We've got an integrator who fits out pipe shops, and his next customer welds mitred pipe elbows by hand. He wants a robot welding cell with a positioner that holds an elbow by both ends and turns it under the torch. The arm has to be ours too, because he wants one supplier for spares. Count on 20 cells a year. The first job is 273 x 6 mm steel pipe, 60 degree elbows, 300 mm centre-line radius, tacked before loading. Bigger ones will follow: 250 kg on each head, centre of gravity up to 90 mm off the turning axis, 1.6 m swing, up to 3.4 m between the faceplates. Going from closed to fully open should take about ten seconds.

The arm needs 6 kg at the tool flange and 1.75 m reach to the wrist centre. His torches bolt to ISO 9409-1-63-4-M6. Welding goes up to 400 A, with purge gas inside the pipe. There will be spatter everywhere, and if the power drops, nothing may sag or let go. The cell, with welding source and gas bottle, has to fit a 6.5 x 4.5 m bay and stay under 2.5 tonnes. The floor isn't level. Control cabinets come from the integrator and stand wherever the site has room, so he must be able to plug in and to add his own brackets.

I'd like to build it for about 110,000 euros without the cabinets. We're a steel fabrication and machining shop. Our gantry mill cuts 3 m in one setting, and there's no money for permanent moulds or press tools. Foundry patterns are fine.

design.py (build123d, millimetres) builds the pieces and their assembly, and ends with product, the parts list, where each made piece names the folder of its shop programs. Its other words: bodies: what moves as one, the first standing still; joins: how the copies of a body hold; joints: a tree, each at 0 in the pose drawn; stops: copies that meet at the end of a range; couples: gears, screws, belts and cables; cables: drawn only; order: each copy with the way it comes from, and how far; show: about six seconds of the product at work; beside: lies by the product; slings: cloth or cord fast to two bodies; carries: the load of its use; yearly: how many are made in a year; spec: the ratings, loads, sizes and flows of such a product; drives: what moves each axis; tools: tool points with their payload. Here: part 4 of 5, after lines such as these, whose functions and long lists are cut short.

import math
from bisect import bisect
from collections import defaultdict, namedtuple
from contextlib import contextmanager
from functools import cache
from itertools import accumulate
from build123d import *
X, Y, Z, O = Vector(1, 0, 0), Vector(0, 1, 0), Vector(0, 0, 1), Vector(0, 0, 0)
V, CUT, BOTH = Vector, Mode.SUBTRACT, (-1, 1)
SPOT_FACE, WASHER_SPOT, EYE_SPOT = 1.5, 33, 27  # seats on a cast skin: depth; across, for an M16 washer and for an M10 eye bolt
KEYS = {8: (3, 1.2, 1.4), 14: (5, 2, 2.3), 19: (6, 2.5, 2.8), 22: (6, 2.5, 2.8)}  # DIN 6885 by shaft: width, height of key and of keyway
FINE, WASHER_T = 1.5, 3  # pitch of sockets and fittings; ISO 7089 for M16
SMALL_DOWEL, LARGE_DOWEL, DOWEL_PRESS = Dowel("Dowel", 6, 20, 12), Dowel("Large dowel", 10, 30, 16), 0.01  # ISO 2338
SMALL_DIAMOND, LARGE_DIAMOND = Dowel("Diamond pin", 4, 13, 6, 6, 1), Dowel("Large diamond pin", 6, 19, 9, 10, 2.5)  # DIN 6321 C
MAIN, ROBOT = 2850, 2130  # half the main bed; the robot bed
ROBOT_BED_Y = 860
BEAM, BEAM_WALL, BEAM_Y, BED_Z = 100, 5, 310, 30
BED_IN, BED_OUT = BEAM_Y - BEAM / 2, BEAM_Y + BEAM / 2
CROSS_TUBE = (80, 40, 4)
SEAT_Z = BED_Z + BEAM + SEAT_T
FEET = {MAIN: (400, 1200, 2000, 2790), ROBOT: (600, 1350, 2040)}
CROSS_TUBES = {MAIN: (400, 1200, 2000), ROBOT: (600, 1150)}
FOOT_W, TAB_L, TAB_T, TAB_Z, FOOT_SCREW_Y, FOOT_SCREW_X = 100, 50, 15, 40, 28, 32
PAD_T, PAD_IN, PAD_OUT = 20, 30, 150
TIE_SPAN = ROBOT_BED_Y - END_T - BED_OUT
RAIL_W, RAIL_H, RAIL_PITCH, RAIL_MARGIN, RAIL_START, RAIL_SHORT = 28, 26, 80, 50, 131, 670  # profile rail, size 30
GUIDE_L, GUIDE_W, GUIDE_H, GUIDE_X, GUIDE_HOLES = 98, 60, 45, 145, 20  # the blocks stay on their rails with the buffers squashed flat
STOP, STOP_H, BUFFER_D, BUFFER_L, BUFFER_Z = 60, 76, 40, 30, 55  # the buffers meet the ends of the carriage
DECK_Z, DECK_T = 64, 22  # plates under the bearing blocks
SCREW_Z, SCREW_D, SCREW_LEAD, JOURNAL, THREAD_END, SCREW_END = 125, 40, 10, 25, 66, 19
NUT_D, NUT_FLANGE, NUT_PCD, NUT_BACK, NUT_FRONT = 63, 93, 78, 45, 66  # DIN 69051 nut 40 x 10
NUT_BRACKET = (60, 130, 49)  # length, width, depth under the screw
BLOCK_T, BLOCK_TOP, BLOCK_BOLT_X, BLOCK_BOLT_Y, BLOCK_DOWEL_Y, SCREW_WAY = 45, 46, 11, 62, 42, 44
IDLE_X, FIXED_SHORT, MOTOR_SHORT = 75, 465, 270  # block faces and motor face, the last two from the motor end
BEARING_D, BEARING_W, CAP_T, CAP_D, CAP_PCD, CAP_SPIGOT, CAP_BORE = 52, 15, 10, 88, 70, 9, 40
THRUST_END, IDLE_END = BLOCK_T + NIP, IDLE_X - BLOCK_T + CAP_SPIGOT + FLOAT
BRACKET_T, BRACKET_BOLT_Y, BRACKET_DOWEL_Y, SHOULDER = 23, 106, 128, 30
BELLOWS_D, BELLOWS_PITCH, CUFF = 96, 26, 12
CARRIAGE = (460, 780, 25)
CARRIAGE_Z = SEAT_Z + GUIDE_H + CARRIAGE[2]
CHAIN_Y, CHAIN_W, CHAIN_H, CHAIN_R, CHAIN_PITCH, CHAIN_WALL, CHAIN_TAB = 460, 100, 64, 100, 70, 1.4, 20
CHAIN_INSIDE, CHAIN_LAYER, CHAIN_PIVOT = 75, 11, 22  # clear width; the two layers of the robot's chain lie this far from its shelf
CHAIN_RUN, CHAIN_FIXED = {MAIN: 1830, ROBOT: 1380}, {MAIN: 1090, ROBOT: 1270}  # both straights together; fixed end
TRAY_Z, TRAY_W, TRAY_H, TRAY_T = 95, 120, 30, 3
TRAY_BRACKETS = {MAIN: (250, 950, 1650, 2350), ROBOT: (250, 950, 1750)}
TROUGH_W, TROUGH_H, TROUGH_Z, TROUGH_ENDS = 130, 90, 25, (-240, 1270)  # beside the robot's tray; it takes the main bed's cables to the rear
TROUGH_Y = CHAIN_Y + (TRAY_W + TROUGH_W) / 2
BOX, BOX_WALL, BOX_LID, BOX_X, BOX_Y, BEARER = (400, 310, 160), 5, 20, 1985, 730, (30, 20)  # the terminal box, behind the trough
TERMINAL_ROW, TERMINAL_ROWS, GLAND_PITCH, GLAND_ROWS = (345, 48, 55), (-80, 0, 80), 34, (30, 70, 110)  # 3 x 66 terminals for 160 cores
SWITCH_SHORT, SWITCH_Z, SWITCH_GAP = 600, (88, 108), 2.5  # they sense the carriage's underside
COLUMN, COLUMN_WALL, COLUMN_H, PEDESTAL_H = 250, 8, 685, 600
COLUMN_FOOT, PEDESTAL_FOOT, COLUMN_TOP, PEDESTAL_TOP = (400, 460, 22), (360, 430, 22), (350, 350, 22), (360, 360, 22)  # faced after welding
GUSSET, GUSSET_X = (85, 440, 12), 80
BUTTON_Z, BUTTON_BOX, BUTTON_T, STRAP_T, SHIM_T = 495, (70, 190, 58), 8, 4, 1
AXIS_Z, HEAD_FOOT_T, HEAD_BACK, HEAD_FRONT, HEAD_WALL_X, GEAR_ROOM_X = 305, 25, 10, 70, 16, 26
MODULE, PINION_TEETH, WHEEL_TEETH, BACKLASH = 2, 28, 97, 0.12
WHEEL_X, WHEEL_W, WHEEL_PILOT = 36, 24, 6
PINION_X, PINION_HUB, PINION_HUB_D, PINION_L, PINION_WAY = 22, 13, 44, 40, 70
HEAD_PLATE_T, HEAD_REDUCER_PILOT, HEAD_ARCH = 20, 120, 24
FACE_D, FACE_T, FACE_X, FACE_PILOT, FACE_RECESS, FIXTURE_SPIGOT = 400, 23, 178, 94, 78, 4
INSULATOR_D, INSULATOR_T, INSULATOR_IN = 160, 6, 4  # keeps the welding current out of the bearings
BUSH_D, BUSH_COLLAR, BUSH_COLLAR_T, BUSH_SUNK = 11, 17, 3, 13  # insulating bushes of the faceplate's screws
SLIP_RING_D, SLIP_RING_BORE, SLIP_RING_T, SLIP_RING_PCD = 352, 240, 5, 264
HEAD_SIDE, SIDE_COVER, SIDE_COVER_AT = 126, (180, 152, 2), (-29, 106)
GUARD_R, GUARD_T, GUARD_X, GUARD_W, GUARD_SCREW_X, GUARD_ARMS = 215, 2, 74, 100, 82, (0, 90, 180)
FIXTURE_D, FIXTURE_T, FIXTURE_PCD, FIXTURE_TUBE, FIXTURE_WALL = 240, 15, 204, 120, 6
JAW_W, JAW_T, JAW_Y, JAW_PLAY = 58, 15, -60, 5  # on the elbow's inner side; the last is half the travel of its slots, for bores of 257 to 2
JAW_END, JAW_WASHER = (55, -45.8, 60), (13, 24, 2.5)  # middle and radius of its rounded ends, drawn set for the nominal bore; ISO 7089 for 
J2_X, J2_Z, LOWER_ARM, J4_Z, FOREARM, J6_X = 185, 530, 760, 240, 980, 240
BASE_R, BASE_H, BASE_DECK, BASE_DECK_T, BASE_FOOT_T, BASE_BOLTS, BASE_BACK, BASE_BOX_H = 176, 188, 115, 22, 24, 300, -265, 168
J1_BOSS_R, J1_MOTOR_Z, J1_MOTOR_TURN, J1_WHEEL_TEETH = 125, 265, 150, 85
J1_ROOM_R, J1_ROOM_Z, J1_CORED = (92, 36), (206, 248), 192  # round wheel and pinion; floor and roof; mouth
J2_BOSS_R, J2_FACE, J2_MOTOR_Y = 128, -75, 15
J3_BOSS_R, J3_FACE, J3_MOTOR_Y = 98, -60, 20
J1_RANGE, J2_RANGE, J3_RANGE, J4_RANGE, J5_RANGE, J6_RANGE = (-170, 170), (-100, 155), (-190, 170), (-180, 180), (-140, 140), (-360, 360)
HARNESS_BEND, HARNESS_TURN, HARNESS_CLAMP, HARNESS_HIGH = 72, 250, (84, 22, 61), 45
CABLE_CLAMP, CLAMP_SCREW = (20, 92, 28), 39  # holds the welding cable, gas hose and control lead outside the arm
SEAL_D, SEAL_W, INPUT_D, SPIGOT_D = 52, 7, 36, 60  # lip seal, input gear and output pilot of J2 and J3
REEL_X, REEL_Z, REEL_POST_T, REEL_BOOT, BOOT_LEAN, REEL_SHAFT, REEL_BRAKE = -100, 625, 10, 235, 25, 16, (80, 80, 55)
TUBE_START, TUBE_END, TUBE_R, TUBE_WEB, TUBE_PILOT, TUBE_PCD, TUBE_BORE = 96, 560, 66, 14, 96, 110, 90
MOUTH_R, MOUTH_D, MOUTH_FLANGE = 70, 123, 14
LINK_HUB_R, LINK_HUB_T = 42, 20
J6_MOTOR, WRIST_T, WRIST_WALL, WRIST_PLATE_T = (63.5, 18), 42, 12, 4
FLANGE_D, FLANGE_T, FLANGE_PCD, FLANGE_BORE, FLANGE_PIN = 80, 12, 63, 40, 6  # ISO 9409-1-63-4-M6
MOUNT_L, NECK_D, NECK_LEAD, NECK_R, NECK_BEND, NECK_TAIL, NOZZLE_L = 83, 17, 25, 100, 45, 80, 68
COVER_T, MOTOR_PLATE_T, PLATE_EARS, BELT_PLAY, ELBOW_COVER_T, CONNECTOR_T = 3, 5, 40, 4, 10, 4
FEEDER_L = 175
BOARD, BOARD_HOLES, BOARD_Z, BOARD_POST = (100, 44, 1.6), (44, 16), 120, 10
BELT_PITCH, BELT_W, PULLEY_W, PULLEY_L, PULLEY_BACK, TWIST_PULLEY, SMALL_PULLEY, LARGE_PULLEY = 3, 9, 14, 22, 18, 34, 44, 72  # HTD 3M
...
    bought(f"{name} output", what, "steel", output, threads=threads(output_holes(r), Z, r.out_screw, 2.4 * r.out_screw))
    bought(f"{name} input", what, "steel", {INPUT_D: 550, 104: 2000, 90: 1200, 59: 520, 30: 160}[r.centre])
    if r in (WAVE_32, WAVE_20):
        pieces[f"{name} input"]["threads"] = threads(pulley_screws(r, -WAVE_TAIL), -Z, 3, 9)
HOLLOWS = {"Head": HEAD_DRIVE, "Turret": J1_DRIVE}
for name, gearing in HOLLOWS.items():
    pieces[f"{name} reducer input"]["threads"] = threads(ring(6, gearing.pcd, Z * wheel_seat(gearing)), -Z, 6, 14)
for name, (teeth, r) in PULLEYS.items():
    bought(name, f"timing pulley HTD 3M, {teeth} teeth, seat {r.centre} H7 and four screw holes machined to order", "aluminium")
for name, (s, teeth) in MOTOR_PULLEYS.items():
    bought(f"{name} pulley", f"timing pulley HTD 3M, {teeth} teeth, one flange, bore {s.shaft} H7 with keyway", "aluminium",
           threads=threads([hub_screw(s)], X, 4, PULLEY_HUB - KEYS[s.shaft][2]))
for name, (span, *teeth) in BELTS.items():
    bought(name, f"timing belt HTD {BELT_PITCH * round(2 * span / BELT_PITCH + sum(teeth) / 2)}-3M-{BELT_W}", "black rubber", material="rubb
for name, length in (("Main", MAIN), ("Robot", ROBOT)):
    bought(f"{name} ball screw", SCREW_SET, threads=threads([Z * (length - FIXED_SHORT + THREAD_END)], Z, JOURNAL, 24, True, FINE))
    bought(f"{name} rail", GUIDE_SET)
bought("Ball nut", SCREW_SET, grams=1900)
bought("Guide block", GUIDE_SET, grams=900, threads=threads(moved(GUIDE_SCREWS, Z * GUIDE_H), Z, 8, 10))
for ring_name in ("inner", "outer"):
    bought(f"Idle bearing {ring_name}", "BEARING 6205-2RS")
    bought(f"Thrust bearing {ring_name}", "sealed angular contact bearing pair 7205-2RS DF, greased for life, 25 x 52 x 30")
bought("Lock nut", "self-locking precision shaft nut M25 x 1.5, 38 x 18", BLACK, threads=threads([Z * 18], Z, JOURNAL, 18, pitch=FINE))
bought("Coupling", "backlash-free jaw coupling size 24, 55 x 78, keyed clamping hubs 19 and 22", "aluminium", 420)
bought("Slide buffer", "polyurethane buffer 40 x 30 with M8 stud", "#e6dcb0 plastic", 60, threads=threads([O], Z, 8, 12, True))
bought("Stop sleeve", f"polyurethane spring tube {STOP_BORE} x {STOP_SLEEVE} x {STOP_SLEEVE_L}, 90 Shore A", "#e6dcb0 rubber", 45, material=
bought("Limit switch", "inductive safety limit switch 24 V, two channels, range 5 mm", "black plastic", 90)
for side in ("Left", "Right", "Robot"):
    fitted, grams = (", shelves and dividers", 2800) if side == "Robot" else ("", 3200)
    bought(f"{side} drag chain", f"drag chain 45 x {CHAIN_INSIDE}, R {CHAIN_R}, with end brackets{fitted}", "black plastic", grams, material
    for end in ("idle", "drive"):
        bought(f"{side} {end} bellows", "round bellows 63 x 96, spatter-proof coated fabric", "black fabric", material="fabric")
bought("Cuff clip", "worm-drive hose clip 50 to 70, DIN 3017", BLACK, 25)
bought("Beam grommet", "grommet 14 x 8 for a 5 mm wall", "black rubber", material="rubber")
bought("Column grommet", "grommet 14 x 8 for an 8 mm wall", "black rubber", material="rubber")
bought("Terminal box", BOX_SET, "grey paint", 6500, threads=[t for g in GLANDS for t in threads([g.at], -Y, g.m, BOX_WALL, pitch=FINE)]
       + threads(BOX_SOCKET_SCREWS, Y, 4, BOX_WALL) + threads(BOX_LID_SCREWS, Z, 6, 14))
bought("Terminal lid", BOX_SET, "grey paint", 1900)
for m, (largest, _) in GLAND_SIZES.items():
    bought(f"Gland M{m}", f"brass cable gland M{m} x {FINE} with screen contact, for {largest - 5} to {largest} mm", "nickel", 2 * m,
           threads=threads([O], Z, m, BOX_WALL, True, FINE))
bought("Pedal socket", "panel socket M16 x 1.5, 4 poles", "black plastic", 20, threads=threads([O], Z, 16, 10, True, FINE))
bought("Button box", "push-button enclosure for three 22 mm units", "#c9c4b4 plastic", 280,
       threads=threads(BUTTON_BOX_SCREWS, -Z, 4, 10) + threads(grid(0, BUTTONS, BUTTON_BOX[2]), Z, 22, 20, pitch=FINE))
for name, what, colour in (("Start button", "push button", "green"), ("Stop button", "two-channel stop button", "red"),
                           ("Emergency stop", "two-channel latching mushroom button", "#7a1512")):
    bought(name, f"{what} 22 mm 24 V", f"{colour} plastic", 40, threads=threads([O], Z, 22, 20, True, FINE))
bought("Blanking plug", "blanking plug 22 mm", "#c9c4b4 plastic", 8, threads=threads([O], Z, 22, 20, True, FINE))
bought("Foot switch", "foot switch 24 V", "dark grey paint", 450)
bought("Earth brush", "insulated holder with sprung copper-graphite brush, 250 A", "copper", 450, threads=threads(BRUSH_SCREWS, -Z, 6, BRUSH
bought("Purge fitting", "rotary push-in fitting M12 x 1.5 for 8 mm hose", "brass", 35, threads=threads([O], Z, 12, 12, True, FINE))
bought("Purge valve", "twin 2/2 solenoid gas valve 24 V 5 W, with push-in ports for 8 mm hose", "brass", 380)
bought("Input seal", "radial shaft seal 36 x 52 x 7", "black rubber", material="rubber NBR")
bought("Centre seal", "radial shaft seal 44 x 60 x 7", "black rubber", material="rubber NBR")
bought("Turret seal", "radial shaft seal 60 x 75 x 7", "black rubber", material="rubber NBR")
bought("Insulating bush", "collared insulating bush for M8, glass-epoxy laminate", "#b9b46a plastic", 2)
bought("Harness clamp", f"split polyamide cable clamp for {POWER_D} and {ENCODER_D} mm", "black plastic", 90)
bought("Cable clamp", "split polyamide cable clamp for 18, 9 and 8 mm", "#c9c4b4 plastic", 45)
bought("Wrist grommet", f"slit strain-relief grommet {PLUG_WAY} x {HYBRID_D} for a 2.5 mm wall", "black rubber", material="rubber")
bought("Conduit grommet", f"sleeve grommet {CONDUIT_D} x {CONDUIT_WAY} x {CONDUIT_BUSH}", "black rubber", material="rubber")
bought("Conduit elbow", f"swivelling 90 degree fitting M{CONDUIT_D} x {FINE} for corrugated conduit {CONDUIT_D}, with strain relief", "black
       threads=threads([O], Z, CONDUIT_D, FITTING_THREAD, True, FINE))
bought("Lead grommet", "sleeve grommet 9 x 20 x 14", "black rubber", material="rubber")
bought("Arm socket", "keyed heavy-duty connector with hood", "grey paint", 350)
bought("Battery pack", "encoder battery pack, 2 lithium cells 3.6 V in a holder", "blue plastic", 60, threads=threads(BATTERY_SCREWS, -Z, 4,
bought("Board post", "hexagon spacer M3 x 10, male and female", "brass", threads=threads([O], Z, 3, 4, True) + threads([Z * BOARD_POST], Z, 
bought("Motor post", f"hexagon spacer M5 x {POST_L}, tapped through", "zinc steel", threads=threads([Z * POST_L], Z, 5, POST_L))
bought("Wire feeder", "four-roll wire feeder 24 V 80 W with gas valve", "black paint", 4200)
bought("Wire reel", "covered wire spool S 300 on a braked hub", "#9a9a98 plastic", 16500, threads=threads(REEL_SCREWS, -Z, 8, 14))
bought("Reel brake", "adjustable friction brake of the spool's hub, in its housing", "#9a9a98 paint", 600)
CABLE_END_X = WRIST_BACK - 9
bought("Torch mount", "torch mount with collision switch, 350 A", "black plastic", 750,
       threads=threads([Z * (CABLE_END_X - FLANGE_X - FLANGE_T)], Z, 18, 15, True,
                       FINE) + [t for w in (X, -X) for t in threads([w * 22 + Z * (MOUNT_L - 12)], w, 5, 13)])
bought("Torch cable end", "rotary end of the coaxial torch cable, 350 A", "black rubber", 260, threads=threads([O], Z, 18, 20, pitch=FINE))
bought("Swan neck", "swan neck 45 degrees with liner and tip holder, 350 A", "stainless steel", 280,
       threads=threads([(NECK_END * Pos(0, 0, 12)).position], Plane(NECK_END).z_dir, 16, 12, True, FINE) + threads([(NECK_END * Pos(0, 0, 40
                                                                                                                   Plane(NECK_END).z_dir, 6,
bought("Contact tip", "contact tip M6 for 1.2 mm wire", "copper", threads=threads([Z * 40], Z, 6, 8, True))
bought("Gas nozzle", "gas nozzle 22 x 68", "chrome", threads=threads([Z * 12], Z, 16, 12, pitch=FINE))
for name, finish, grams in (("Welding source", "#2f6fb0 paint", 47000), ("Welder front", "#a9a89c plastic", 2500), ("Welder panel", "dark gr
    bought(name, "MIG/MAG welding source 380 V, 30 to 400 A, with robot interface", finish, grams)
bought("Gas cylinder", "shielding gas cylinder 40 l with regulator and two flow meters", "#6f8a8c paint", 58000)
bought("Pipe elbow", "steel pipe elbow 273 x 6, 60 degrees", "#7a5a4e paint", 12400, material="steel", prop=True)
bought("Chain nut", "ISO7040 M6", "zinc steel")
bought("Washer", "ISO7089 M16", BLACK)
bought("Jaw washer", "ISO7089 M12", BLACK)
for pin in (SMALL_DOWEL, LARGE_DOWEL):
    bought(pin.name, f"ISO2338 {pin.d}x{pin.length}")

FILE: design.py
for pin in (SMALL_DIAMOND, LARGE_DIAMOND):
    bought(pin.name, f"diamond locating pin DIN 6321 C {pin.head} x {pin.length - pin.pressed}, hardened and ground, shank {pin.d} n6", material="steel")
bought("Eye bolt", "lifting eye bolt DIN 580, M10", "zinc steel", 110, threads=threads([O], Z, 10, 17, True))
bought("Earth lug", "tubular cable lug M6 for 16 mm2", "copper")
bought("Grease plug", "ISO4026 M8x10", BLACK)
bought("Drain plug", "ISO4026 M12x12", BLACK)
bought("Pulley set screw", "ISO4026 M4x5", BLACK)
bought("Hub set screw", "ISO4026 M5x10", BLACK)

# ---------------------------------------------------------------- placing, in the order of assembly
# Screws and plugs go in with a compound that locks and seals them, and the flanges of all gear cases on liquid gasket; neither is listed
places, bodies, steps = defaultdict(list), defaultdict(list, frame=[]), [[]]
joins, joints, couples, drives, stops, slings, cables = [], [], [], [], [], [], []
WORLD, motors = Location(), {}


def point(frame, at):
    return tuple((frame * Pos(at)).position)


def heading(frame, way):
    return tuple((frame * Pos(way)).position - frame.position)


def copy(name, at, body="frame"):
    places[name].append(at)
    bodies[body].append(f"{name}-{len(places[name])}")
    return bodies[body][-1]


def put(copies, frame=WORLD, way=Z, travel=300):
    """One step; a list of ways is a path from the place outward."""
    steps[-1].append({"put": list(copies), **({"path": [heading(frame, w) for w in way]} if isinstance(way, list) else {"from": heading(frame, way),
                                                                                                                        "travel": travel})})
    return list(copies)


def fit(name, at, body="frame", way=Z, travel=300):
    return put([copy(name, at, body)], at, way, travel)[0]


@contextmanager
def aside(group, frame=WORLD, way=Z, travel=300):
    steps.append([])
    yield
    steps[-2].append({"group": group, "steps": steps.pop()})
    put([f"@{group}"], frame, way, travel)


def screws(m, length, frame, points, way, grip=0, body="frame", side=None, reach=40):
    """Cap screws whose heads bear grip beyond the points; they come from reach away, or along the moves of side."""
    name = f"Screw M{m}x{length}"
    bought(name, f"ISO4762 M{m}x{length}", BLACK)
    return put([copy(name, frame * seat(p + way * grip, way), body) for p in points], frame, [way * (length + 5), *side] if side else way, length + reach)


def foot_bolts(length, frame, points, grip, body, side=None):
    """M16 screws on washers."""
    put([copy("Washer", frame * Pos(p + Z * grip), body) for p in points], frame, [Z * 20, *side] if side else Z, 60)
    screws(16, length, frame, points, Z, grip + WASHER_T, body, side)


def pressed(name, at, body, host, way=Z, travel=60):
    """Seals, caps and grommets are drawn at the size of their holes"""
    joins.append([fit(name, at, body, way, travel), host, "press"])


def bonded(name, at, body, host):
    """A slip fit with retaining compound, where a press fit would crack grey iron or crush a thin wall."""
    joins.append([fit(name, at, body), host, "glue"])
    return joins[-1][0]


def dowels(frame, points, way, body, host, pin=SMALL_DOWEL):
    for p in points:
        pressed(pin.name, frame * seat(p - way * pin.pressed, way), body, host)


def clock(name, at, body, link):
    """Presses the diamond pin for a reducer's output into the bare link, so that no press force passes through the reducer's bearings."""
    r = REDUCERS[name][0]
    dowels(at, [V(r.out_pcd / 2, 0, r.length)], -Z, body, link, output_dowel(r))


def weld(names, *others):
    """MAG fillet welds."""
    joins.extend([name, other, "weld"] for name in names for other in others)
    return names


def joint(name, on, moves, frame, way=Z, span=None, kind="hinge"):
    joints.append({"name": name, "type": kind, "on": on, "moves": moves, "at": point(frame, O), "axis": heading(frame, way), **({"range": span} if span else {})})


def servo(name, at, axis, body, gear=None):
    """Fits a motor, with a reducer's input gear if one is named; its rotor is a body of its own."""
    s, spin, motors[axis] = SERVOS[name][0], f"{axis} rotor", at
    parts = [copy(name, at, body), copy(f"{name} rotor", at, spin)]
    if gear:
        with aside(f"{axis} motor", at, -Z):
            put(parts)
            fit(gear, at, spin, travel=80)
            screws(6, 25, at, [Z * s.shaft_l], Z, 10, spin)
    else:
        put(parts, at, -Z)
    screws(s.screw, {8: 25, 5: 12, 4: 10}[s.screw], at, ring(4, s.pcd), -Z, s.flange, body)
    joint(spin, body, spin, at)
    return parts


def drive(axis, motor, rated, peak, speed):
    drives.append({"joint": axis, "by": motor, "rated": rated, "peak": peak, "speed": speed, "brake": True})


def case_screws(name, at, length, body):
    r = REDUCERS[name][0]
    screws(r.screw, length, at, ring(r.count, r.pcd), Z, r.flange, body)


def output_screws(name, at, length, grip, body):
    r = REDUCERS[name][0]
    screws(r.out_screw, length, at, output_holes(r), Z, grip, body, reach=450)

def hollow_unit(axis, kind, unit, out, mesh, body, moves):
    """Fits a hollow cycloid with its wheel; gives its case, output, input and wheel."""
    name, gearing, gear = f"{kind} reducer", HOLLOWS[kind], f"{axis} gear"
    parts = put([copy(name, unit, body), copy(f"{name} output", out, moves), copy(f"{name} input", mesh, gear)], unit)
    wheel_at = mesh * Pos(0, 0, wheel_seat(gearing) - WHEEL_W)
    wheel = fit(f"{kind} wheel", wheel_at, gear, -Z)
    screws(6, 35, wheel_at, ring(6, gearing.pcd), -Z, 0, gear)
    joint(gear, body, gear, unit)
    return *parts, wheel


def pinion_motor(axis, at, body, wheel, gearing):
    """Fits a motor whose pinion drives a hollow cycloid's wheel."""
    spin, motors[axis], pinion_at = f"{axis} rotor", at, at * Pos(0, 0, PINION_X - HEAD_BACK)
    with aside(f"{axis} motor", at, -Z):
        motor = put([copy("Large servo", at, body), copy("Large servo rotor", at, spin)])
        pinion = fit("Head pinion", pinion_at, spin, travel=80)
        fit("Hub set screw", pinion_at * seat((0, SERVO_1000.shaft / 2 + 10, PINION_HUB / 2), Y), spin, travel=60)
    screws(8, 25, at, ring(4, SERVO_1000.pcd), -Z, SERVO_1000.flange, body)
    joint(spin, body, spin, at)
    couples.append({"follows": spin, "drive": f"{axis} gear", "ratio": -gearing.teeth / PINION_TEETH, "between": [pinion, wheel]})
    return motor


HALF_TURN = Rot(0, 0, 180)
RIGHT, LEFT, REAR = WORLD, HALF_TURN, Pos(0, ROBOT_BED_Y, 0) * Rot(0, 0, 90)
TIE, TERMINAL = Pos(0, BED_OUT, 0), REAR * Pos(BOX_X, BOX_Y, BED_Z) * Rot(0, 0, -90)
LUG = Pos(IDLE_X, 0, DECK_Z) * HALF_TURN * Pos(EARTH_AT) * Rot(0, 0, 90)


def bed(name, length, frames, feet):
    """One welded bed; frames are the places of its slides."""
    first, mid = frames[0], BED_Z + BEAM / 2
    with aside(f"{name} bed", travel=400):
        far = first * Pos(0, -BEAM_Y, mid) * (HALF_TURN if length == MAIN else Rot(180, 0, 0))
        beams = put([copy(f"{name} beam", at) for at in (first * Pos(0, BEAM_Y, mid), far)])
        weld(put([copy("Cross tube", f * Pos(x, 0, BED_Z + CROSS_TUBE[1] / 2) * Rot(0, 0, 90)) for f in frames for x in CROSS_TUBES[length]]), *beams)
        weld(put([copy("Drive deck", f * Pos(length - FIXED_SHORT, 0, DECK_Z)) for f in frames]), *beams)
        weld(put([copy("Idle deck", f * Pos(IDLE_X, 0, DECK_Z) * HALF_TURN) for f in frames]), *beams)
        for b, y in zip(beams, (BEAM_Y, -BEAM_Y)):
            weld([fit(f"{name} rail seat", f * Pos(0, -y if f is LEFT else y, SEAT_Z)) for f in frames], b)
            if length == MAIN:
                weld(put([copy("Seat end", Pos(0, y, BED_Z + BEAM) * f) for f in frames]), b)
        ends = [f * Pos(length, 0, BED_Z) for f in frames] + [first * Pos(0, 0, BED_Z) * HALF_TURN] * (length == ROBOT)
        plates = weld(put([copy("End plate", at) for at in ends]), *beams)
        for b, side in zip(beams, feet):
            weld(put([copy("Foot tab", at * Pos(0, 0, TAB_Z + TAB_T)) for at in side]), b)
        tie = TIE if length == MAIN else TIE * Pos(0, TIE_SPAN, 0) * HALF_TURN
        weld([fit("Foot tab", tie * Pos(0, 0, TAB_Z + TAB_T))], beams[0] if length == MAIN else plates[1])
        for f in frames:
            back = HALF_TURN if f is LEFT else WORLD
            arms = weld(put([copy("Tray bracket", f * Pos(x, 0, TAB_Z) * back * Pos(0, BED_OUT, 0)) for x in TRAY_BRACKETS[length]]), beams[0])
            weld([fit(f"{name} tray", f * back * Pos(0, CHAIN_Y, TRAY_Z) * back)], *arms)
        if length == ROBOT:
            weld([fit("Cable trough", first * Pos(0, TROUGH_Y, TROUGH_Z), way=Y)], *arms[:2])
            weld(put([copy("Box bearer", TERMINAL * Pos(0, y, 0)) for y in BEARERS], way=-Z), beams[0])
    return beams


MAIN_FEET = [[side * Pos(s * x, BED_OUT, 0) for s in BOTH for x in FEET[MAIN]] for side in (WORLD, HALF_TURN)]
ROBOT_FEET = [[REAR * Pos(x, 0, 0) * side * Pos(0, BED_OUT, 0) for x in FEET[ROBOT]] for side in (WORLD, HALF_TURN)]
ALL_FEET = sum(MAIN_FEET + ROBOT_FEET, [])
put([copy("Floor plate", at * Pos(0, 0, PAD_T)) for at in ALL_FEET] + [copy("Tie plate", TIE * Pos(0, 0, PAD_T))])
bed("Main", MAIN, (RIGHT, LEFT), MAIN_FEET)
bed("Robot", ROBOT, (REAR,), ROBOT_FEET)
for way in (Y, -Y):
    fit("Pedal socket", seat(way * BED_OUT + Z * (BED_Z + BEAM / 2), way), way=[Z * 20, way.Y * -Y * 200])
    fit("Beam grommet", seat(way * BED_IN + Z * (BED_Z + BEAM / 2), -way), way=[Z * 20, way.Y * Y * 200])
ALL_FEET += [TIE, TIE * Pos(0, TIE_SPAN, 0) * HALF_TURN]
screws(12, 40, WORLD, [V(point(at, h)) for at in ALL_FEET for h in JACK_HOLE], Z, PAD_T + 40)
screws(10, 50, WORLD, [V(point(at, h)) for at in ALL_FEET for h in FOOT_HOLES], Z, TAB_Z + TAB_T)
with aside("terminal box"):
    fit("Terminal box", TERMINAL)
    put([copy(f"Gland M{g.m}", TERMINAL * seat(g.at, -Y)) for g in GLANDS], TERMINAL, -Y, 40)
    put([copy("Arm socket", TERMINAL * seat(at, Y)) for at in BOX_SOCKETS], TERMINAL, Y, 40)
    screws(4, 12, TERMINAL, BOX_SOCKET_SCREWS, Y, 6, reach=100)
screws(6, 16, TERMINAL, BOX_HOLES, Z, reach=200)
fit("Terminal lid", TERMINAL)
screws(6, 30, TERMINAL, BOX_LID_SCREWS, Z, BOX_LID)
PURGE = TIE * Pos(VALVE_AT)
fit("Purge valve", PURGE)
screws(5, 40, PURGE, VALVE_HOLES, Z, VALVE[2])


def slide(side, frame, length, at):
    kind, body, axis = "Main" if length == MAIN else "Robot", f"{side.lower()} carriage", f"{side.lower()} slide"
    spin, fixed = f"{axis} rotor", length - FIXED_SHORT
    on_screw = lambda x: frame * seat((x, 0, SCREW_Z), X) * HALF_TURN
    carriage = frame * Pos(at, 0, CARRIAGE_Z) * (HALF_TURN if frame is LEFT else WORLD)
    for y in pair(BEAM_Y):
        track = frame * Pos(0, y, SEAT_Z)
        fit(f"{kind} rail", track)
        screws(8, 25, track, rail_holes(length), Z, RAIL_H - 12)
        for x in pair(GUIDE_X, at):
            fit("Guide block", track * Pos(x, 0, 0), body, [X * (rail_end(length) + GUIDE_L - x), Z * 200])
        buffers = []
        for end in stop_places(length):
            with aside(f"stop {len(places['Stop block']) + 1}"):
                fit("Stop block", track * end)
                buffers.append(fit("Slide buffer", track * end * seat((STOP / 2, 0, BUFFER_Z), X), travel=40))
            screws(10, 90, track * end, STOP_HOLES, Z, STOP_H)
    span = [end - at for end in stroke(length)]
    joint(axis, "frame", body, frame * Pos(at, 0, SCREW_Z), X, span, "slide")
    for x in switch_places(length).values():
        switch = frame * Pos(x, 0, 0) * (HALF_TURN if frame is RIGHT else WORLD) * Pos(0, BED_IN, 0)
        fit("Limit switch", switch)
        screws(5, 25, switch, grid(0, 0, SWITCH_Z), -Y, 20)

    nut_at, idle_at, fixed_at = frame * Pos(at, 0, SCREW_Z), frame * Pos(IDLE_X, 0, SCREW_Z) * HALF_TURN, frame * Pos(fixed, 0, SCREW_Z)
    idle_deck, drive_deck = (f"{end} deck-{len(places['Carriage']) + 1}" for end in ("Idle", "Drive"))
    for block_at, deck in ((idle_at, idle_deck), (fixed_at, drive_deck)):
        dowels(block_at * Pos(0, 0, DECK_Z - SCREW_Z), BLOCK_DOWELS, Z, "frame", deck, LARGE_DOWEL)
    with aside(f"{axis} screw"):
        shaft, nut = put([copy(f"{kind} ball screw", on_screw(0), spin), copy("Ball nut", on_screw(at), body)])
        fit("Nut bracket", nut_at, body, -X, at + 100)
        screws(8, 25, on_screw(at), ring(4, NUT_PCD), Z, NUT_BRACKET[0] / 2 + 14, body)
        idle_cuffs, drive_cuffs = bellows_spans(length, at)
        for end, block_at, way, cuffs in (("idle", idle_at, -Z, idle_cuffs), ("drive", fixed_at, Z, drive_cuffs[::-1])):
            with aside(f"{side} {end} cover", on_screw(0), way, length):
                cover = fit(f"{side} {end} bellows", on_screw(0))
                clips = [fit("Cuff clip", on_screw(x + s * way.Z * CUFF / 2), on, -s * way, 20) for x, s, on in zip(cuffs, BOTH, ("frame", body))]
            housing = fit("Bearing block", block_at, way=X)
            for clip, collar in zip(clips, (housing, nut)):
                joins.extend([[cover, collar, "press"], [clip, cover, "clamp"]])  # it is the clip that presses the cuff on its collar
            slings.append([cover, "frame", body])
            name, x = ("Idle bearing", IDLE_END) if end == "idle" else ("Thrust bearing", fixed + THRUST_END - 2 * BEARING_W)
            inner, outer = put([copy(f"{name} inner", on_screw(x), spin), copy(f"{name} outer", on_screw(x))], block_at, X, 150)
            joins.append([inner, shaft, "press"])
        fit("Idle cap", idle_at * seat(X * BLOCK_T, X), travel=100)
        screws(6, 20, idle_at * seat(X * BLOCK_T, X), ring(4, CAP_PCD), Z, CAP_T)
        fit("Lock nut", on_screw(fixed + THRUST_END), spin, travel=100)
        fit("Bearing cap", on_screw(fixed + THRUST_END), travel=100)
        screws(6, 20, on_screw(fixed + THRUST_END), ring(4, CAP_PCD), Z, CAP_T)
        fit("Coupling", on_screw(fixed + 90), spin, travel=60)
    for block_at in (idle_at, fixed_at):
        screws(10, 100, block_at, BLOCK_HOLES, Z, 20)
    fit("Earth lug", frame * LUG)
    screws(6, 12, frame * LUG, [O], Z, LUG_T)
    bracket = frame * Pos(length - MOTOR_SHORT, 0, SCREW_Z)
    with aside(f"{axis} motor", frame, [X * 60, Z * 300]):
        fit("Motor bracket", bracket)
        motor = servo("Large servo", bracket * seat(O, -X) * HALF_TURN, axis, "frame")
    dowels(bracket * Pos(0, 0, DECK_Z - SCREW_Z), BRACKET_DOWELS, Z, "frame", drive_deck, LARGE_DOWEL)
    screws(10, 50, bracket, BRACKET_HOLES, Z, DECK_Z - SCREW_Z + SHOULDER)
    couples.append({"follows": spin, "drive": axis, "ratio": 360 / SCREW_LEAD, "between": [shaft, nut], "unit": True})
    drive(axis, motor, 2700, 8000, 200)  # 1,200 rpm, under the long screws' whirling speed

    table = fit("Carriage", carriage, body)
    stops.extend({"joint": axis, "at": end, "between": [table, b]} for end, b in zip(span, buffers))
    dowels(carriage, COLUMN_DOWELS, Z, body, table, LARGE_DOWEL)
    screws(8, 25, carriage, CARRIAGE_SCREWS, Z, -GUIDE_SUNK, body)
    screws(10, 30, carriage, NUT_BRACKET_SCREWS, Z, -NUT_SUNK, body)
    for s in SIDE_PLACES:
        along = X * math.copysign(140, s.X)
        fit("Side plate", carriage * Pos(s - Z * CARRIAGE[2]), body, [along, Z * 300])
    screws(10, 40, carriage, SIDE_SCREWS, Z, 0, body)
    fit("Chain bracket", carriage, body)
    screws(8, 20, carriage, CHAIN_BRACKET_SCREWS, Z, STRAP_T, body)
    bend, way = chain_bend(length, at)
    y = -CHAIN_Y if frame is LEFT else CHAIN_Y
    chain = copy(f"{side} drag chain", frame * Pos(bend, y, CHAIN_LOW + CHAIN_R) * (WORLD if way > 0 else HALF_TURN))
    steps[-1].append({"put": [chain], "in_place": "wound"})  # it is laid in the tray and folded over
    slings.append([chain, "frame", body])  # stiff links that roll up as the carriage moves
    for x, z, t, on in ((CHAIN_FIXED[length], TRAY_Z + TRAY_T, TRAY_T, "frame"), (at, CARRIAGE_Z + CHAIN_SHELF, STRAP_T, body)):
        screws(6, 16, frame * Pos(x, y, z), CHAIN_HOLES, Z, CHAIN_WALL, on)
        put([copy("Chain nut", frame * seat(h + V(x, y, z - t), -Z), on) for h in CHAIN_HOLES], way=-Z, travel=30)
    return carriage, body


def column(kind, carriage, body, foot, height, top, bolts):
    with aside(f"{body} column"):
        base = fit(f"{kind} foot", carriage, body)
        tube = weld([fit(f"{kind} tube", carriage * Pos(0, 0, foot[2]), body)], base)[0]
        if kind == "Column":
            weld(put([copy("Gusset", carriage * turn * Pos(x, COLUMN / 2, foot[2]), body) for turn in (WORLD, HALF_TURN) for x in pair(GUSSET_X)], travel=800), base,
                 tube)
        lid = weld([fit(f"{kind} top", carriage * Pos(0, 0, foot[2] + height), body)], tube)[0]
    foot_bolts(50, carriage, bolts, foot[2], body)
    at = carriage * Pos(0, 0, foot[2] + height + top[2])
    if kind == "Column":
        put([copy("Head shim", at * turn, body) for turn in (WORLD, HALF_TURN)])
        at *= Pos(0, 0, SHIM_T)
    return at, lid


def button_box(carriage, body, buttons):
    at = carriage * Pos(0, -COLUMN / 2, COLUMN_FOOT[2] + BUTTON_Z)
    fit("Column grommet", carriage * seat(COLUMN_LEAD + Z * COLUMN_FOOT[2], Y), body)
    fit("Column grommet", at * seat(BUTTON_LEAD, -Y), body)
    fit("Button bracket", at, body, -Y)
    screws(6, 16, at, BUTTON_SCREWS, -Y, BUTTON_T, body)
    fit("Button box", at * Pos(0, 0, BUTTON_T), body, -Y)
    screws(4, 16, at, BUTTON_BOX_SCREWS, -Z, 0, body)
    put([copy(name, at * Pos(0, y, BUTTON_T + BUTTON_BOX[2]), body) for name, y in zip(buttons, BUTTONS)], travel=40)


def head(side, at, body, top, roll, comes=Z):
    axis, table, on_axis = f"{side} head", f"{side} faceplate", lambda x: at * seat(HEAD_AXIS + X * x, X)
    unit = on_axis(HEAD_PLATE_X)
    joint(axis, body, table, unit)
    with aside(axis, way=comes):
        housing = fit("Head housing", at, body)
        dowels(at, HEAD_DOWELS, X, body, housing)
        for cover, (eye, way) in zip(SIDE_COVERS, HEAD_EYES):
            fit("Head side cover", at * cover.location, body)
            screws(5, 10, at * cover.location, SIDE_COVER_SCREWS, Z, SIDE_COVER[2], body)
            fit("Eye bolt", at * seat(eye - way * SPOT_FACE, way), body)
        with aside(f"{axis} gearing", at, X):
            fit("Reducer plate", at, body)
            _, output, centre, wheel = hollow_unit(axis, "Head", unit, unit * Rot(0, 0, roll), unit * Rot(0, 0, -90 / WHEEL_TEETH), body, table)
            case_screws("Head reducer", unit, 35, body)
        couples.append({"follows": f"{axis} gear", "drive": axis, "ratio": 36.57, "between": [centre, output], "unit": True})
        screws(8, 35, at, GEAR_CASE_SCREWS, X, HEAD_PLATE_T, body)
        pressed("Centre seal", on_axis(HEAD_BACK), body, housing, -Z)
        with aside(f"{axis} seal cover", at, -X):
            weld([fit("Seal cover", at, body)], fit("Seal collar", on_axis(HEAD_BACK - SEAL_COVER[2] - SEAL_COLLAR_T), body, -Z))
        screws(5, 12, at, SEAL_COVER_SCREWS, -X, SEAL_COVER[2], body)
        put([copy("Grease plug", at * seat(p, -X), body) for p in HEAD_GREASE], at, -X)
        drive(axis, pinion_motor(axis, at * seat(HEAD_MOTOR, X) * Rot(0, 0, 90), body, wheel, HEAD_DRIVE), 265, 660, 150)
        for b in BRUSHES:
            fit("Earth brush", at * seat(b, X), body)
            screws(6, 30, at * seat(b, X), BRUSH_SCREWS, -Z, HEAD_PLATE_T, body)
        face, bolts = on_axis(FACE_X) * Rot(0, 0, roll), ring(8, CYCLOID_27.out_pcd, -Z * BUSH_SUNK)
        fit("Insulating ring", face * Pos(0, 0, INSULATOR_IN - INSULATOR_T - FACE_T), table)
        with aside(table, face):
            dowels(face, FIXTURE_DOWEL, Z, table, fit("Faceplate", face, table), LARGE_DOWEL)
            track = face * seat(-Z * FACE_T, -Z)
            fit("Slip ring", track, table)
            screws(5, 16, track, ring(12, SLIP_RING_PCD), Z, SLIP_RING_T, table)
        put([copy("Insulating bush", face * Pos(h), table) for h in bolts], face, Z, 60)
        screws(8, 30, face, bolts, Z, BUSH_COLLAR_T, table)
        fit("Guard", at * Pos(HEAD_AXIS), body, X)
        for way in GUARD_WAYS:
            screws(5, 12, at, [HEAD_AXIS + X * GUARD_SCREW_X], way, GUARD_R, body)
        fit("Guard apron", at * Pos(HEAD_AXIS), body, [-Z * 5, X * 300])
        for points, way in APRON_SCREWS:
            screws(4, 10, at * Pos(HEAD_AXIS), points, way, GUARD_T, body)
        arm = at * Pos(HEAD_AXIS + X * FACE_X) * Rot(roll, 0, 0)
        with aside(f"{side} fixture", at, X):
            flange = fit("Fixture flange", face, table)
            tube = weld([fit("Fixture tube", arm, table, X)], flange)[0]
            mouth = arm * seat(DISC_AT, DISC_WAY)
            weld([fit("Fixture disc", mouth, table)], tube)
            fit("Fixture jaw", mouth, table)
            put([copy("Jaw washer", mouth * Pos(h + Z * JAW_T), table) for h in JAW_SCREWS], mouth, Z, 60)
            screws(12, 35, mouth, JAW_SCREWS, Z, JAW_T + JAW_WASHER[2], table)
            if side == "right":
                fit("Purge fitting", face * seat(-Z * FIXTURE_SPIGOT, -Z), table, travel=40)
        for hole in ring(6, FIXTURE_PCD):
            screws(12, 35, face, [hole], Z, FIXTURE_T, table, [hole * 3])
    dowels(at * Pos(0, 0, -SHIM_T), FOOT_DOWELS, Z, body, top, LARGE_DOWEL)
    foot_bolts(45, at, HEAD_BOLTS, HEAD_FOOT_T - SPOT_FACE, body)
    return arm


CHAIN_LOW = TRAY_Z + TRAY_T + CHAIN_H / 2
RIGHT_CARRIAGE, right = slide("Right", RIGHT, MAIN, RIGHT_AT)
LEFT_CARRIAGE, left = slide("Left", LEFT, MAIN, LEFT_AT)
ROBOT_CARRIAGE, pedestal = slide("Robot", REAR, ROBOT, ROBOT_AT)
LEFT_HEAD, left_top = column("Column", LEFT_CARRIAGE, left, COLUMN_FOOT, COLUMN_H, COLUMN_TOP, COLUMN_BOLTS)
RIGHT_HEAD, right_top = column("Column", RIGHT_CARRIAGE, right, COLUMN_FOOT, COLUMN_H, COLUMN_TOP, COLUMN_BOLTS)
BASE, pedestal_top = column("Pedestal", ROBOT_CARRIAGE, pedestal, PEDESTAL_FOOT, PEDESTAL_H, PEDESTAL_TOP, PEDESTAL_BOLTS)
RIGHT_HEAD, BASE = RIGHT_HEAD * HALF_TURN, BASE * HALF_TURN
dowels(BASE, ARM_DOWELS, Z, pedestal, pedestal_top, LARGE_DOWEL)
COIL_HOOK = LEFT_HEAD * seat(COIL_EYE - Z * (COLUMN_TOP[2] + SHIM_T), Y)
fit("Eye bolt", COIL_HOOK, left)
button_box(LEFT_CARRIAGE, left, ("Blanking plug", "Stop button", "Start button"))
button_box(RIGHT_CARRIAGE, right, ("Blanking plug", "Blanking plug", "Emergency stop"))
WORK = head("left", LEFT_HEAD, left, left_top, -WORK_ROLL)
# The work is clamped between both fixtures, and the slides then move together; it is listed on the left one
fit("Pipe elbow", WORK * Pos(WORK_END), "left faceplate", X, 100)
head("right", RIGHT_HEAD, right, right_top, WORK_ROLL, X)  # the head is lowered onto its column, and its carriage then closes on the work

TURRET = BASE * Rot(0, 0, J1)
LOWER = TURRET * Pos(J2_X, 0, J2_Z) * Rot(0, J2 - 90, 0)
ELBOW = LOWER * Pos(LOWER_ARM, 0, 0) * Rot(0, 90 + J3, 0)
FORE = ELBOW * Pos(0, 0, J4_Z) * Rot(J4, 0, 0)
WRIST = FORE * Pos(FOREARM, 0, 0) * Rot(0, 0, J5)
FLANGE = WRIST * seat(X * FLANGE_X, X) * Rot(0, 0, J6)
NECK = FLANGE * Pos(0, 0, FLANGE_T + MOUNT_L)
J1_UNIT, J2_UNIT, J3_UNIT = TURRET * seat(Z * J1_FACE, -Z), TURRET * seat(J2_AT, -Y), ELBOW * seat(J3_AT, -Y)
J1_SERVO = TURRET * seat(J1_MOTOR, -Z) * Rot(0, 0, 180 - J1_MOTOR_TURN)
J2_SERVO, J3_SERVO = (at * Rot(0, 0, 90) for at in (TURRET * seat(J2_MOTOR, -Y), ELBOW * seat(J3_MOTOR, -Y)))
BOX_CLAMP = TURRET * seat((CABLE_BOX_SCREWS[0] + CABLE_BOX_SCREWS[3]) / 2 - Y * COVER_T, -Y)
ARM_CLAMPS, LINER = [LOWER * seat(at - Y * COVER_T, -Y) for at in LOWER_CLAMPS], ELBOW * seat(LINER_AT, X)
WIRE_EYES = [TURRET * seat(REEL_EYE, -Y), TURRET * seat(J2_EYE, J2_EYE_WAY) * Rot(0, 0, 90)]


def cycloid_axis(axis, unit, ratio, motor, rated, peak):
    couples.append({"follows": f"{axis} rotor", "drive": axis, "ratio": ratio, "between": [unit[1].replace("output", "input"), unit[1]], "unit": True})
    drive(axis, motor, rated, peak, 210)


def input_seal(motor_at, body, housing):
    pressed("Input seal", motor_at * Pos(0, 0, 11), body, housing, -Z)


def cable_clamp(at, body, length=40):
    """On a cover it takes two of that cover's screws."""
    fit("Cable clamp", at, body, travel=60)
    screws(5, length, at, grid(0, pair(CLAMP_SCREW), 0), Z, CABLE_CLAMP[2], body)


def bolt_hub(name, ring_name, at, hub, length):
    fit(ring_name, at * Pos(0, 0, hub.reducer.length + hub.floor), "lower arm")
    output_screws(name, at, length, hub.floor + CLAMP_RING_T, "lower arm")


def fit_pulley(name, axis, hub_first):
    """A motor's pulley; the set screw bears on the key."""
    s, spin = SERVOS[name][0], f"{axis} rotor"
    at = motors[axis] * (seat(Z * (SHAFT_SHOULDER + PULLEY_L), -Z) if hub_first else Pos(0, 0, SHAFT_SHOULDER))
    wheel = fit(f"{name} pulley", at, spin, -Z if hub_first else Z, 60)
    fit("Pulley set screw", at * seat((s.shaft / 2 + KEYS[s.shaft][1] + 5, 0, hub_screw(s).Z), X), spin, travel=80)
    return wheel

def wave_unit(axis, name, pulley_name, at, turn, body, moves):
    """Fits a hollow strain-wave unit with its pulley; gives the pulley and its place."""
    gear, pulley_at = f"{axis} wave generator", at * Pos(0, 0, -PULLEY_BACK) * Rot(180, 0, 0)
    with aside(f"{axis} unit", at, Z, 150):
        _, output, generator = put([copy(name, at, body), copy(f"{name} output", at * Rot(0, 0, turn), moves), copy(f"{name} input", at, gear)])
        wheel = fit(pulley_name, pulley_at, gear, travel=60)
        screws(3, 16, pulley_at, pulley_screws(REDUCERS[name][0], PULLEY_W), Z, 0, gear)
        if (guard := name.replace("reducer", "sleeve")) in pieces:  # in J6 the torch's stem does this job
            bonded(guard, at, moves, output)
    case_screws(name, at, 30 if name == "Roll reducer" else 20, body)
    joint(gear, body, gear, at)
    couples.append({"follows": gear, "drive": axis, "ratio": -80 if name == "Bend reducer" else -50, "between": [generator, output], "unit": True})
    return wheel, pulley_at


def lay_belt(name, driven, motor_at, body):
    """Lays an endless belt over a reducer's pulley while its room is open."""
    wheel, at = driven
    toward = Plane(at).to_local_coords(motor_at.position)
    band = copy(name, at * Rot(0, 0, math.degrees(math.atan2(toward.Y, toward.X))), body)
    steps[-1].append({"put": [band], "in_place": "wound"})  # it is slipped over the flange while it is slack
    return wheel, band


def belt_drive(axis, driver, wheel, band):
    couples.append({"follows": f"{axis} rotor", "drive": f"{axis} wave generator", "between": [driver, wheel], "belt": band})


# J1 and J2 have buffered stops just beyond their ranges. J3 turns a full circle; it and the wrist are kept in range by the controller, whose
# interference limit also halts J3 at +83 degrees, and J2 and J3 where their sum is 110 degrees, before the forearm meets turret, base or pedestal.
# Rated torques hold to the motors' rated speeds, about half the top speeds. Beside its own weight the wrist has 24 N m for the tool about J4 and J5.
# With the drag of the sealed reducers (1.1, 0.33 and 0.36 N m at their inputs), the rated torques of J4, J5 and J6 take 1.11, 0.76 and 0.45 N m from their motors.
for name, on, moves, frame, way, angle, ends in (
        ("J1", pedestal, "turret", TURRET, Z, J1, J1_RANGE), ("J2", "turret", "lower arm", LOWER, Y, J2, J2_RANGE), ("J3", "lower arm", "elbow", ELBOW, Y, J3, J3_RANGE),
        ("J4", "elbow", "forearm", FORE, X, J4, J4_RANGE), ("J5", "forearm", "wrist", WRIST, Z, J5, J5_RANGE), ("J6", "wrist", "torch", FLANGE, Z, J6, J6_RANGE)):
    joint(name, on, moves, frame, way, [end - angle for end in ends])

with aside("arm", travel=500):
    # Base, connector box and J1
    base = fit("Arm base", BASE, pedestal)
    j1_out = BASE * seat(Z * J1_FACE, -Z)  # the reducer's output stands on the base, and its case turns with the turret
    clock("Turret reducer", j1_out, pedestal, base)
    with aside("connector plate", BASE, -X):
        fit("Connector plate", BASE, pedestal)
        for at in SOCKETS:
            fit("Arm socket", BASE * seat(at, -X), pedestal)
            screws(4, 10, BASE * seat(at, -X), SOCKET_SCREWS, Z, 6, pedestal)
    screws(5, 12, BASE, CONNECTOR_SCREWS, -X, CONNECTOR_T, pedestal)
    with aside("battery lid", BASE, -X):
        fit("Battery lid", BASE, pedestal)
        fit("Battery pack", BASE * seat(BATTERY_AT, X), pedestal)
        screws(4, 12, BASE * seat(BATTERY_AT, X), BATTERY_SCREWS, -Z, CONNECTOR_T, pedestal)
        put([copy("Board post", BASE * seat(at, X), pedestal) for at in BOARD_POSTS], BASE, X)
        fit("Battery board", BASE * seat((LID_X + BOARD_POST, 0, BOARD_Z), X), pedestal)
        screws(3, 6, BASE, BOARD_POSTS, X, BOARD_POST + BOARD[2], pedestal)
    screws(4, 10, BASE, LID_SCREWS, -X, CONNECTOR_T, pedestal)
    fit("Drain plug", BASE * seat(J1_DRAIN - Y * 3, Y), pedestal, travel=60)
    pressed("Stop sleeve", BASE * Pos(STOP_PIN_AT), pedestal, bonded("Stop pin", BASE * Pos(STOP_PIN_AT), pedestal, base))
    with aside("turret"):
        turret = fit("Turret", TURRET, "turret")
        pressed("Turret seal", TURRET * seat(Z * (J1_ROOM_Z[1] + SEAL_W + 1), -Z), "turret", turret, travel=120)
        pressed("Conduit grommet", TURRET * Pos(TURRET_OUTLET - Z * 20), "turret", turret)
        input_seal(J2_SERVO, "turret", turret)
        with aside("J1 gearing", J1_UNIT):
            case, _, centre, wheel = hollow_unit("J1", "Turret", J1_UNIT, j1_out, J1_UNIT * Rot(0, 0, 180 - J1_MOTOR_TURN), "turret", pedestal)
        case_screws("Turret reducer", J1_UNIT, 40, "turret")
    output_screws("Turret reducer", j1_out, 45, BASE_DECK_T, pedestal)
    couples.append({"follows": "J1 gear", "drive": "J1", "ratio": 36.75, "between": [centre, case], "unit": True})
    put([copy("Grease plug", TURRET * Pos(at), "turret") for at in J1_GREASE], travel=100)
    for at, body in ((BASE * BASE_CLAMP, pedestal), (TURRET * TURRET_CLAMP, "turret")):
        fit("Harness clamp", at, body)
        screws(6, 70, at, HARNESS_SCREWS, Z, HARNESS_CLAMP[2], body, reach=150)
    drive("J1", pinion_motor("J1", J1_SERVO, "turret", wheel, J1_DRIVE), 420, 1260, 210)

    # J2 and the lower arm
    j2_out, j3_out = LOWER * seat(Y * J2_FACE, -Y), LOWER * seat((LOWER_ARM, J3_FACE, 0), -Y)
    j2 = put([copy("Main reducer", J2_UNIT, "turret"), copy("Main reducer output", j2_out, "lower arm")], J2_UNIT)
    case_screws("Main reducer", J2_UNIT, 40, "turret")
    cycloid_axis("J2", j2, -111, servo("Shoulder servo", J2_SERVO, "J2", "turret", "Main reducer input"), 850, 2500)
    fit("Cable box cover", TURRET, "turret", -Y)
    screws(5, 12, TURRET, CABLE_BOX_SCREWS[1:3], -Y, COVER_T, "turret")
    cable_clamp(BOX_CLAMP, "turret")
    with aside("lower arm", LOWER, -Y):
        link = fit("Lower arm", LOWER, "lower arm")
        clock("Main reducer", j2_out, "lower arm", link)
        clock("Elbow reducer", j3_out, "lower arm", link)
        for at, way in LOWER_BUFFERS:
            fit("Slide buffer", LOWER * seat(at, way), "lower arm", travel=100)
    bolt_hub("Main reducer", "Shoulder clamp ring", j2_out, HUBS[0], 60)
    fit("Lower arm cover", LOWER, "lower arm", -Y)
    screws(5, 12, LOWER, LOWER_COVER_SCREWS[2:4], -Y, COVER_T, "lower arm")
    for at in ARM_CLAMPS:
        cable_clamp(at, "lower arm")

    # Elbow with J3 and J4
    j4_unit, j4_servo = ELBOW * seat(J4_AT, X), ELBOW * J4_MOTOR_AT
    with aside("elbow", ELBOW, Y):
        elbow = fit("Elbow housing", ELBOW, "elbow")
        input_seal(J3_SERVO, "elbow", elbow)
        j3 = put([copy("Elbow reducer", J3_UNIT, "elbow"), copy("Elbow reducer output", j3_out, "lower arm")], J3_UNIT)
        case_screws("Elbow reducer", J3_UNIT, 35, "elbow")
        cycloid_axis("J3", j3, 105, servo("Large servo", J3_SERVO, "J3", "elbow", "Elbow reducer input"), 400, 1029)
        for at, way in J3_GREASE:
            fit("Grease plug", ELBOW * seat(at - way, way), "elbow", travel=40)
        pressed("Lead grommet", ELBOW * seat(ELBOW_OUTLET - OUTLET_WAY * 14, OUTLET_WAY), "elbow", elbow)
        put([copy("Grease plug", ELBOW * seat(at, X), "elbow") for at in ELBOW_DRAIN], ELBOW, X)
        driven = wave_unit("J4", "Roll reducer", "Roll pulley", j4_unit, J4, "elbow", "forearm")
        driven = lay_belt("Roll belt", driven, j4_servo, "elbow")
        with aside("J4 motor", ELBOW, -X):
            fit("Roll motor plate", j4_servo, "elbow")
            drive("J4", servo("Forearm servo", j4_servo * Rot(0, 0, 90), "J4", "elbow"), 36, 108, 420)
            belt_drive("J4", fit_pulley("Forearm servo", "J4", True), *driven)
            put([copy("Motor post", j4_servo * Pos(at), "elbow") for at in POST_SLOTS], j4_servo)
            screws(5, 16, j4_servo, POST_SLOTS, -Z, MOTOR_PLATE_T, "elbow")
        screws(5, 25, ELBOW, J4_POSTS, X, 0, "elbow")
        with aside("elbow cover", ELBOW, -X):
            fit("Elbow cover", ELBOW, "elbow")
            fit("Roll liner", LINER, "elbow")
            screws(4, 12, LINER, ring(3, LINER_PCD), Z, LINER_FLANGE[1], "elbow", reach=250)
        screws(5, 20, ELBOW, ELBOW_SCREWS, -X, ELBOW_COVER_T, "elbow")
        fit("Conduit elbow", ELBOW * seat(ELBOW_INLET, X), "elbow", travel=100)
        fit("Clamp bracket", ELBOW * CLAMP_BRACKET_AT, "elbow", travel=100)
        screws(6, 16, ELBOW * CLAMP_BRACKET_AT, CLAMP_BRACKET_SCREWS, Z, STRAP_T, "elbow", reach=120)
        cable_clamp(ELBOW * CLAMP_BRACKET_AT * ELBOW_CLAMP, "elbow", 35)
    bolt_hub("Elbow reducer", "Elbow clamp ring", j3_out, HUBS[1], 50)

    # Forearm with J5
    j4_out = j4_unit * Rot(0, 0, J4)
    with aside("forearm tube", FORE, X):
        link = fit("Forearm tube", FORE, "forearm")
        clock("Roll reducer", j4_out, "forearm", link)
        dowels(FORE, TUBE_DOWEL, X, "forearm", link)
    output_screws("Roll reducer", j4_out, 25, TUBE_WEB, "forearm")
    fit("Forearm head", FORE, "forearm", X)
    screws(6, 25, FORE, ring(6, TUBE_PCD, X * TUBE_END, X), X, MOUTH_FLANGE, "forearm", [X * 220, Z * 200])
    j5_unit, j5_servo = FORE * Pos(J5_AT), FORE * J5_MOTOR_AT
    driven = wave_unit("J5", "Bend reducer", "Wrist pulley", j5_unit, J5, "forearm", "wrist")
    with aside("J5 motor", j5_servo):
        fit("Tension plate", j5_servo, "forearm")
        drive("J5", servo("Forearm servo", j5_servo, "J5", "forearm"), 34, 74, 420)
        driver = fit_pulley("Forearm servo", "J5", False)
    screws(5, 16, j5_servo, PLATE_SLOTS, Z, 0, "forearm")
    belt_drive("J5", driver, *lay_belt("Bend belt", driven, j5_servo, "forearm"))
    fit("Lead duct", FORE, "forearm", -Z)
    screws(4, 16, FORE, DUCT_SCREWS, -Z, DUCT_FOOT, "forearm")
    fit("Belt cover", FORE, "forearm", -Z)
    screws(4, 10, FORE, BELT_COVER_SCREWS, -Z, COVER_T, "forearm")

    # Wrist with J6
    j5_out = j5_unit * Rot(0, 0, J5)
    with aside("wrist link", WRIST):
        link = fit("Wrist link", WRIST, "wrist")
        clock("Bend reducer", j5_out, "wrist", link)
        dowels(WRIST, LINK_DOWELS, X, "wrist", link)
    output_screws("Bend reducer", j5_out, 20, LINK_HUB_T - 7, "wrist")
    j6_unit, j6_servo = WRIST * seat(X * J6_X, X), WRIST * J6_MOTOR_AT
    with aside("wrist", WRIST, X):
        fit("Wrist housing", WRIST, "wrist")
        driven = wave_unit("J6", "Twist reducer", "Wrist pulley", j6_unit, J6, "wrist", "torch")
        driven = lay_belt("Twist belt", driven, j6_servo, "wrist")
        with aside("J6 motor", WRIST, -X):
            fit("Twist motor plate", j6_servo, "wrist")
            drive("J6", servo("Wrist servo", j6_servo * Rot(0, 0, -90), "J6", "wrist"), 11, 33, 620)
            belt_drive("J6", fit_pulley("Wrist servo", "J6", True), *driven)
        screws(4, 12, j6_servo, TWIST_SLOTS, -Z, WRIST_PLATE_T, "wrist")
        fit("Wrist plate", WRIST, "wrist", -X)
        screws(4, 10, WRIST, WRIST_PLATE_SCREWS, -X, WRIST_PLATE_T, "wrist")
        fit("Wrist motor cover", j6_servo, "wrist", -Z)
        screws(3, 8, j6_servo, MOTOR_COVER_SCREWS, -Z, MOTOR_COVER_EAR, "wrist")
        fit("Wrist grommet", j6_servo * seat(COVER_INLET, -Z), "wrist")
    screws(6, 45, WRIST, LINK_SCREWS, X, WRIST_T - 10, "wrist")

    # Torch, feeder and reel
    with aside("tool flange", FLANGE):
        clock("Twist reducer", j6_unit * Rot(0, 0, J6), "torch", fit("Tool flange", FLANGE, "torch"))
    screws(4, 12, FLANGE, ring(6, WAVE_20.out_pcd), Z, FLANGE_T - 6, "torch")
    fit("Torch mount", FLANGE * Pos(0, 0, FLANGE_T), "torch")
    screws(6, 20, FLANGE, ring(4, FLANGE_PCD), Z, FLANGE_T + 10, "torch")
    fit("Torch cable end", FLANGE * Pos(0, 0, CABLE_END_X - FLANGE_X), "torch", -Z, 150)
    fit("Swan neck", NECK, "torch")
    for way in (X, -X):
        fit("Hub set screw", NECK * seat(way * (NECK_D / 2 + 10) - Z * 12, way), "torch", travel=60)
    fit("Contact tip", NECK * NECK_END, "torch")
    fit("Gas nozzle", NECK * NECK_END, "torch")
    fit("Wire feeder", ELBOW, "elbow", -X)
    screws(6, 16, ELBOW, FEEDER_SCREWS, -X, 6, "elbow", reach=FEEDER_L + 40)
    put([copy("Grease plug", TURRET * seat(at, Y), "turret") for at in J2_GREASE], TURRET, Y)
    with aside("reel", TURRET, Y):
        fit("Reel post", TURRET, "turret")
        fit("Wire reel", TURRET * seat(REEL_AT, Y), "turret")
        fit("Reel brake", TURRET * seat(REEL_AT - Y * REEL_POST_T, -Y), "turret")
        screws(8, 30, TURRET, moved(REEL_SCREWS, REEL_AT), -Y, 2 * REEL_POST_T, "turret")
    screws(8, 20, TURRET, REEL_PAD_SCREWS, Y, REEL_POST_T, "turret")
    for at in WIRE_EYES:
        fit("Eye bolt", at, "turret", travel=60)
for bolt in ARM_BOLTS:
    foot_bolts(45, BASE, [bolt], BASE_FOOT_T - SPOT_FACE, pedestal, [bolt * 3])

TREADLE = Pos(*PEDAL_AT) * Rot(0, 0, 90)
with aside("pedal"):
    pedal = fit("Pedal base", TREADLE)
    weld([fit("Pedal hood", TREADLE)], pedal)
    for y in TREADLES:
        fit("Foot switch", TREADLE * Pos(0, y, PEDAL_BASE_T), way=-X)
        screws(4, 10, TREADLE * Pos(0, y, PEDAL_BASE_T), TREADLE_SCREWS, Z, 6)
supplies = put([copy(name, Pos(*WELDER_AT)) for name in ("Welding source", "Welder front", "Welder panel")]) + [fit("Gas cylinder", Pos(*CYLINDER_AT))]

LIFTED = {"robot slide": 200, "J1": 35, "J2": -20, "J3": -10, "J4": 50, "J5": -110, "J6": 60}

# ---------------------------------------------------------------- cables
# The PLC cabinet and the robot's controller stand apart and are left out; their cables end at the six sockets of the terminal box.
# Rails: 200 V three-phase from one servo drive for each motor (2 kW: 13 A, 39 A peak; 1 kW: 6.5 A, 20 A; 400 W: 2.6 A, 9 A; 150 W: 1.3 A, 4.5 A),
#   24 V 20 A from a supply of their own for the eleven brakes (183 W, 7.6 A), 24 V 10 A from a second for feeder and gas valves (90 W, 3.8 A, 8 A at the start),
#   24 V 2.5 A from a third for switches, buttons and safety relay, 5 V 0.2 A from each drive for its encoder,
#   3.6 V from the battery pack through the battery board for the arm's encoders, and 16 to 36 V 400 A from the welding source.
# Slides and heads: each motor has a power cable (with the brake's pair, on the drive's brake relay) and an encoder cable to its drive; those of the heads run in the chains.
# Chains: no cable in them is over 13 thick, so all bend at 7.5 diameters or more. In the robot's chain the arm's power, its encoders and the welding current
#   (2 x 35 mm2) are therefore shared between two cables each, and every cable has a compartment of its own.
#   Each head's chain likewise has two returns of 35 mm2, one to each brush, so that one head alone can take the whole welding current.
# Arm: power and encoder cables reach the base. A bundle of loose cores runs from each socket through the hollow J1 reducer to the turret's cable box, and
#   twists between two clamps; the battery board's pair joins the encoder bundle. From the box one hybrid lead goes to each of J1 to J6 and forks into two plugs.
# Pedal and button boxes have a lead each to PLC inputs. The stop buttons of both columns, those of the cabinet and the pendant, the site's guard and
#   the torch's collision switch open both channels of the safety relay, which cuts all drives and, through the interface cable, the arc.
# Limit switches act on the safety inputs of their drives. The buffers in the middle of the bed serve bare faceplates; fixtures are guarded by two switches a slide.
#   The first holds the slide to 60 mm/s, or stops it within 23 mm if it comes faster; the second stops it within 3 mm, 5 mm short of the middle.
# While the pedal is held the slides close on the work at 10 mm/s with their current limited. Both then hold their places at full current, or by their brakes;
#   the controller lets one back by 2 mm at most as the work grows.
# Welding control: the interface cable runs from the terminal box to the source. The control lead runs from the terminal box to the feeder, with the cores of feeder,
#   gas valve and collision switch; the last go on in the torch cable. The purge valve has a 24 V lead from PLC outputs.
# Welding current: source, welding cable, feeder, torch cable, tip, work, fixtures, faceplates, slip rings, brushes, return cables, source; insulated from the frame.
# Earth: each slide's bed has its own lead and screw; heads, columns and arm are earthed by their motors' cables. Mains fuses and breakers are in the cabinets.
# Between their clamps and eyes the cables, hoses and conduits on the arm hang free; their points are listed on the nearest link
def via(body, frame, *spots):
    """Points of a cable on one body: (x, y, z), or (x, y, z, way)."""
    return [(body, V(point(frame, V(*s[:3]))), V(heading(frame, s[3])) if len(s) > 3 else None) for s in spots]


def lead(d, *runs, finish="black rubber"):
    marks = sum(runs, [])
    legs = [(b[1] - a[1]).normalized() / (b[1] - a[1]).length for a, b in zip(marks, marks[1:])]
    ways = [legs[0], *(a + b for a, b in zip(legs, legs[1:])), legs[-1]]
    cables.append({"d": d, "finish": finish, "through": [[body, tuple(at), tuple((way or mean).normalized())] for (body, at, way), mean in zip(marks, ways)]})


def plug(axis, s, body, side):
    return via(body, motors[axis], (side * 0.15 * s.frame, s.frame / 2 - 1, -0.92 * s.length, -Y))


def motor_lead(d, axis, s, body, side, *runs):
    """A hybrid lead to a motor's power socket; the encoder's cores fork off at its last point."""
    lead(d, *runs, plug(axis, s, body, side))
    lead(round(d / 2 + 0.6), runs[-1][-1:], plug(axis, s, body, -side))


def through_chain(frame, length, at, body, y, layer=0):
    """A layer is counted outward from the middle of the bend."""
    bend, way = chain_bend(length, at)
    middle, r = CHAIN_LOW + CHAIN_R, CHAIN_R + layer * CHAIN_LAYER
    return (via("frame", frame, (CHAIN_FIXED[length], y, middle - r, X * way), (bend, y, middle - r, X * way), (bend + way * r, y, middle, Z),
                (bend, y, middle + r, -X * way)) + via(body, frame, (at, y, middle + r, -X * way)))


def in_trough(column, row):
    """Cables are tied in the same columns and rows as their glands."""
    y, z = TROUGH_Y + BUNDLE_PITCH * (3 - column), TROUGH_Z + TRAY_T + BUNDLE_PITCH * (row + 0.5)
    return via("frame", REAR, *((x, y, z, -X) for x in TROUGH_ENDS[::-1]))


def along_bed(column, row, *xs):
    """From the trough the bundle turns right and runs behind the main bed."""
    y, z = 510 + BUNDLE_PITCH * (column - 2), TROUGH_Z + TRAY_T + BUNDLE_PITCH * (row + 0.5)
    return via("frame", WORLD, *((x, y, z, X) for x in xs))

def box_lead(name, *runs, xs=(), **finish):
    """From its terminals through its gland; those of the main bed go on through the trough, and along that bed past xs."""
    column, row, _, at = gland_of(name)
    start = via("frame", TERMINAL, (at.X, TERMINAL_ROWS[row // 2] - TERMINAL_ROW[1] / 2, min(at.Z, BOX_WALL + TERMINAL_ROW[2])),
                (*(at + Y * BOX_WALL), -Y), (*(at - Y * GLAND_L), -Y))
    bundled = column < TROUGH_COLUMNS and name != "interface"
    lead(BOX_LEADS[name], start, in_trough(column, row) * bundled, along_bed(column, row, *xs), *runs, **finish)


BUNDLE_PITCH, TROUGH_COLUMNS, RETURN_D, HOSE_Y, hoses = 13, 7, 13, CHAIN_Y + 2, {}
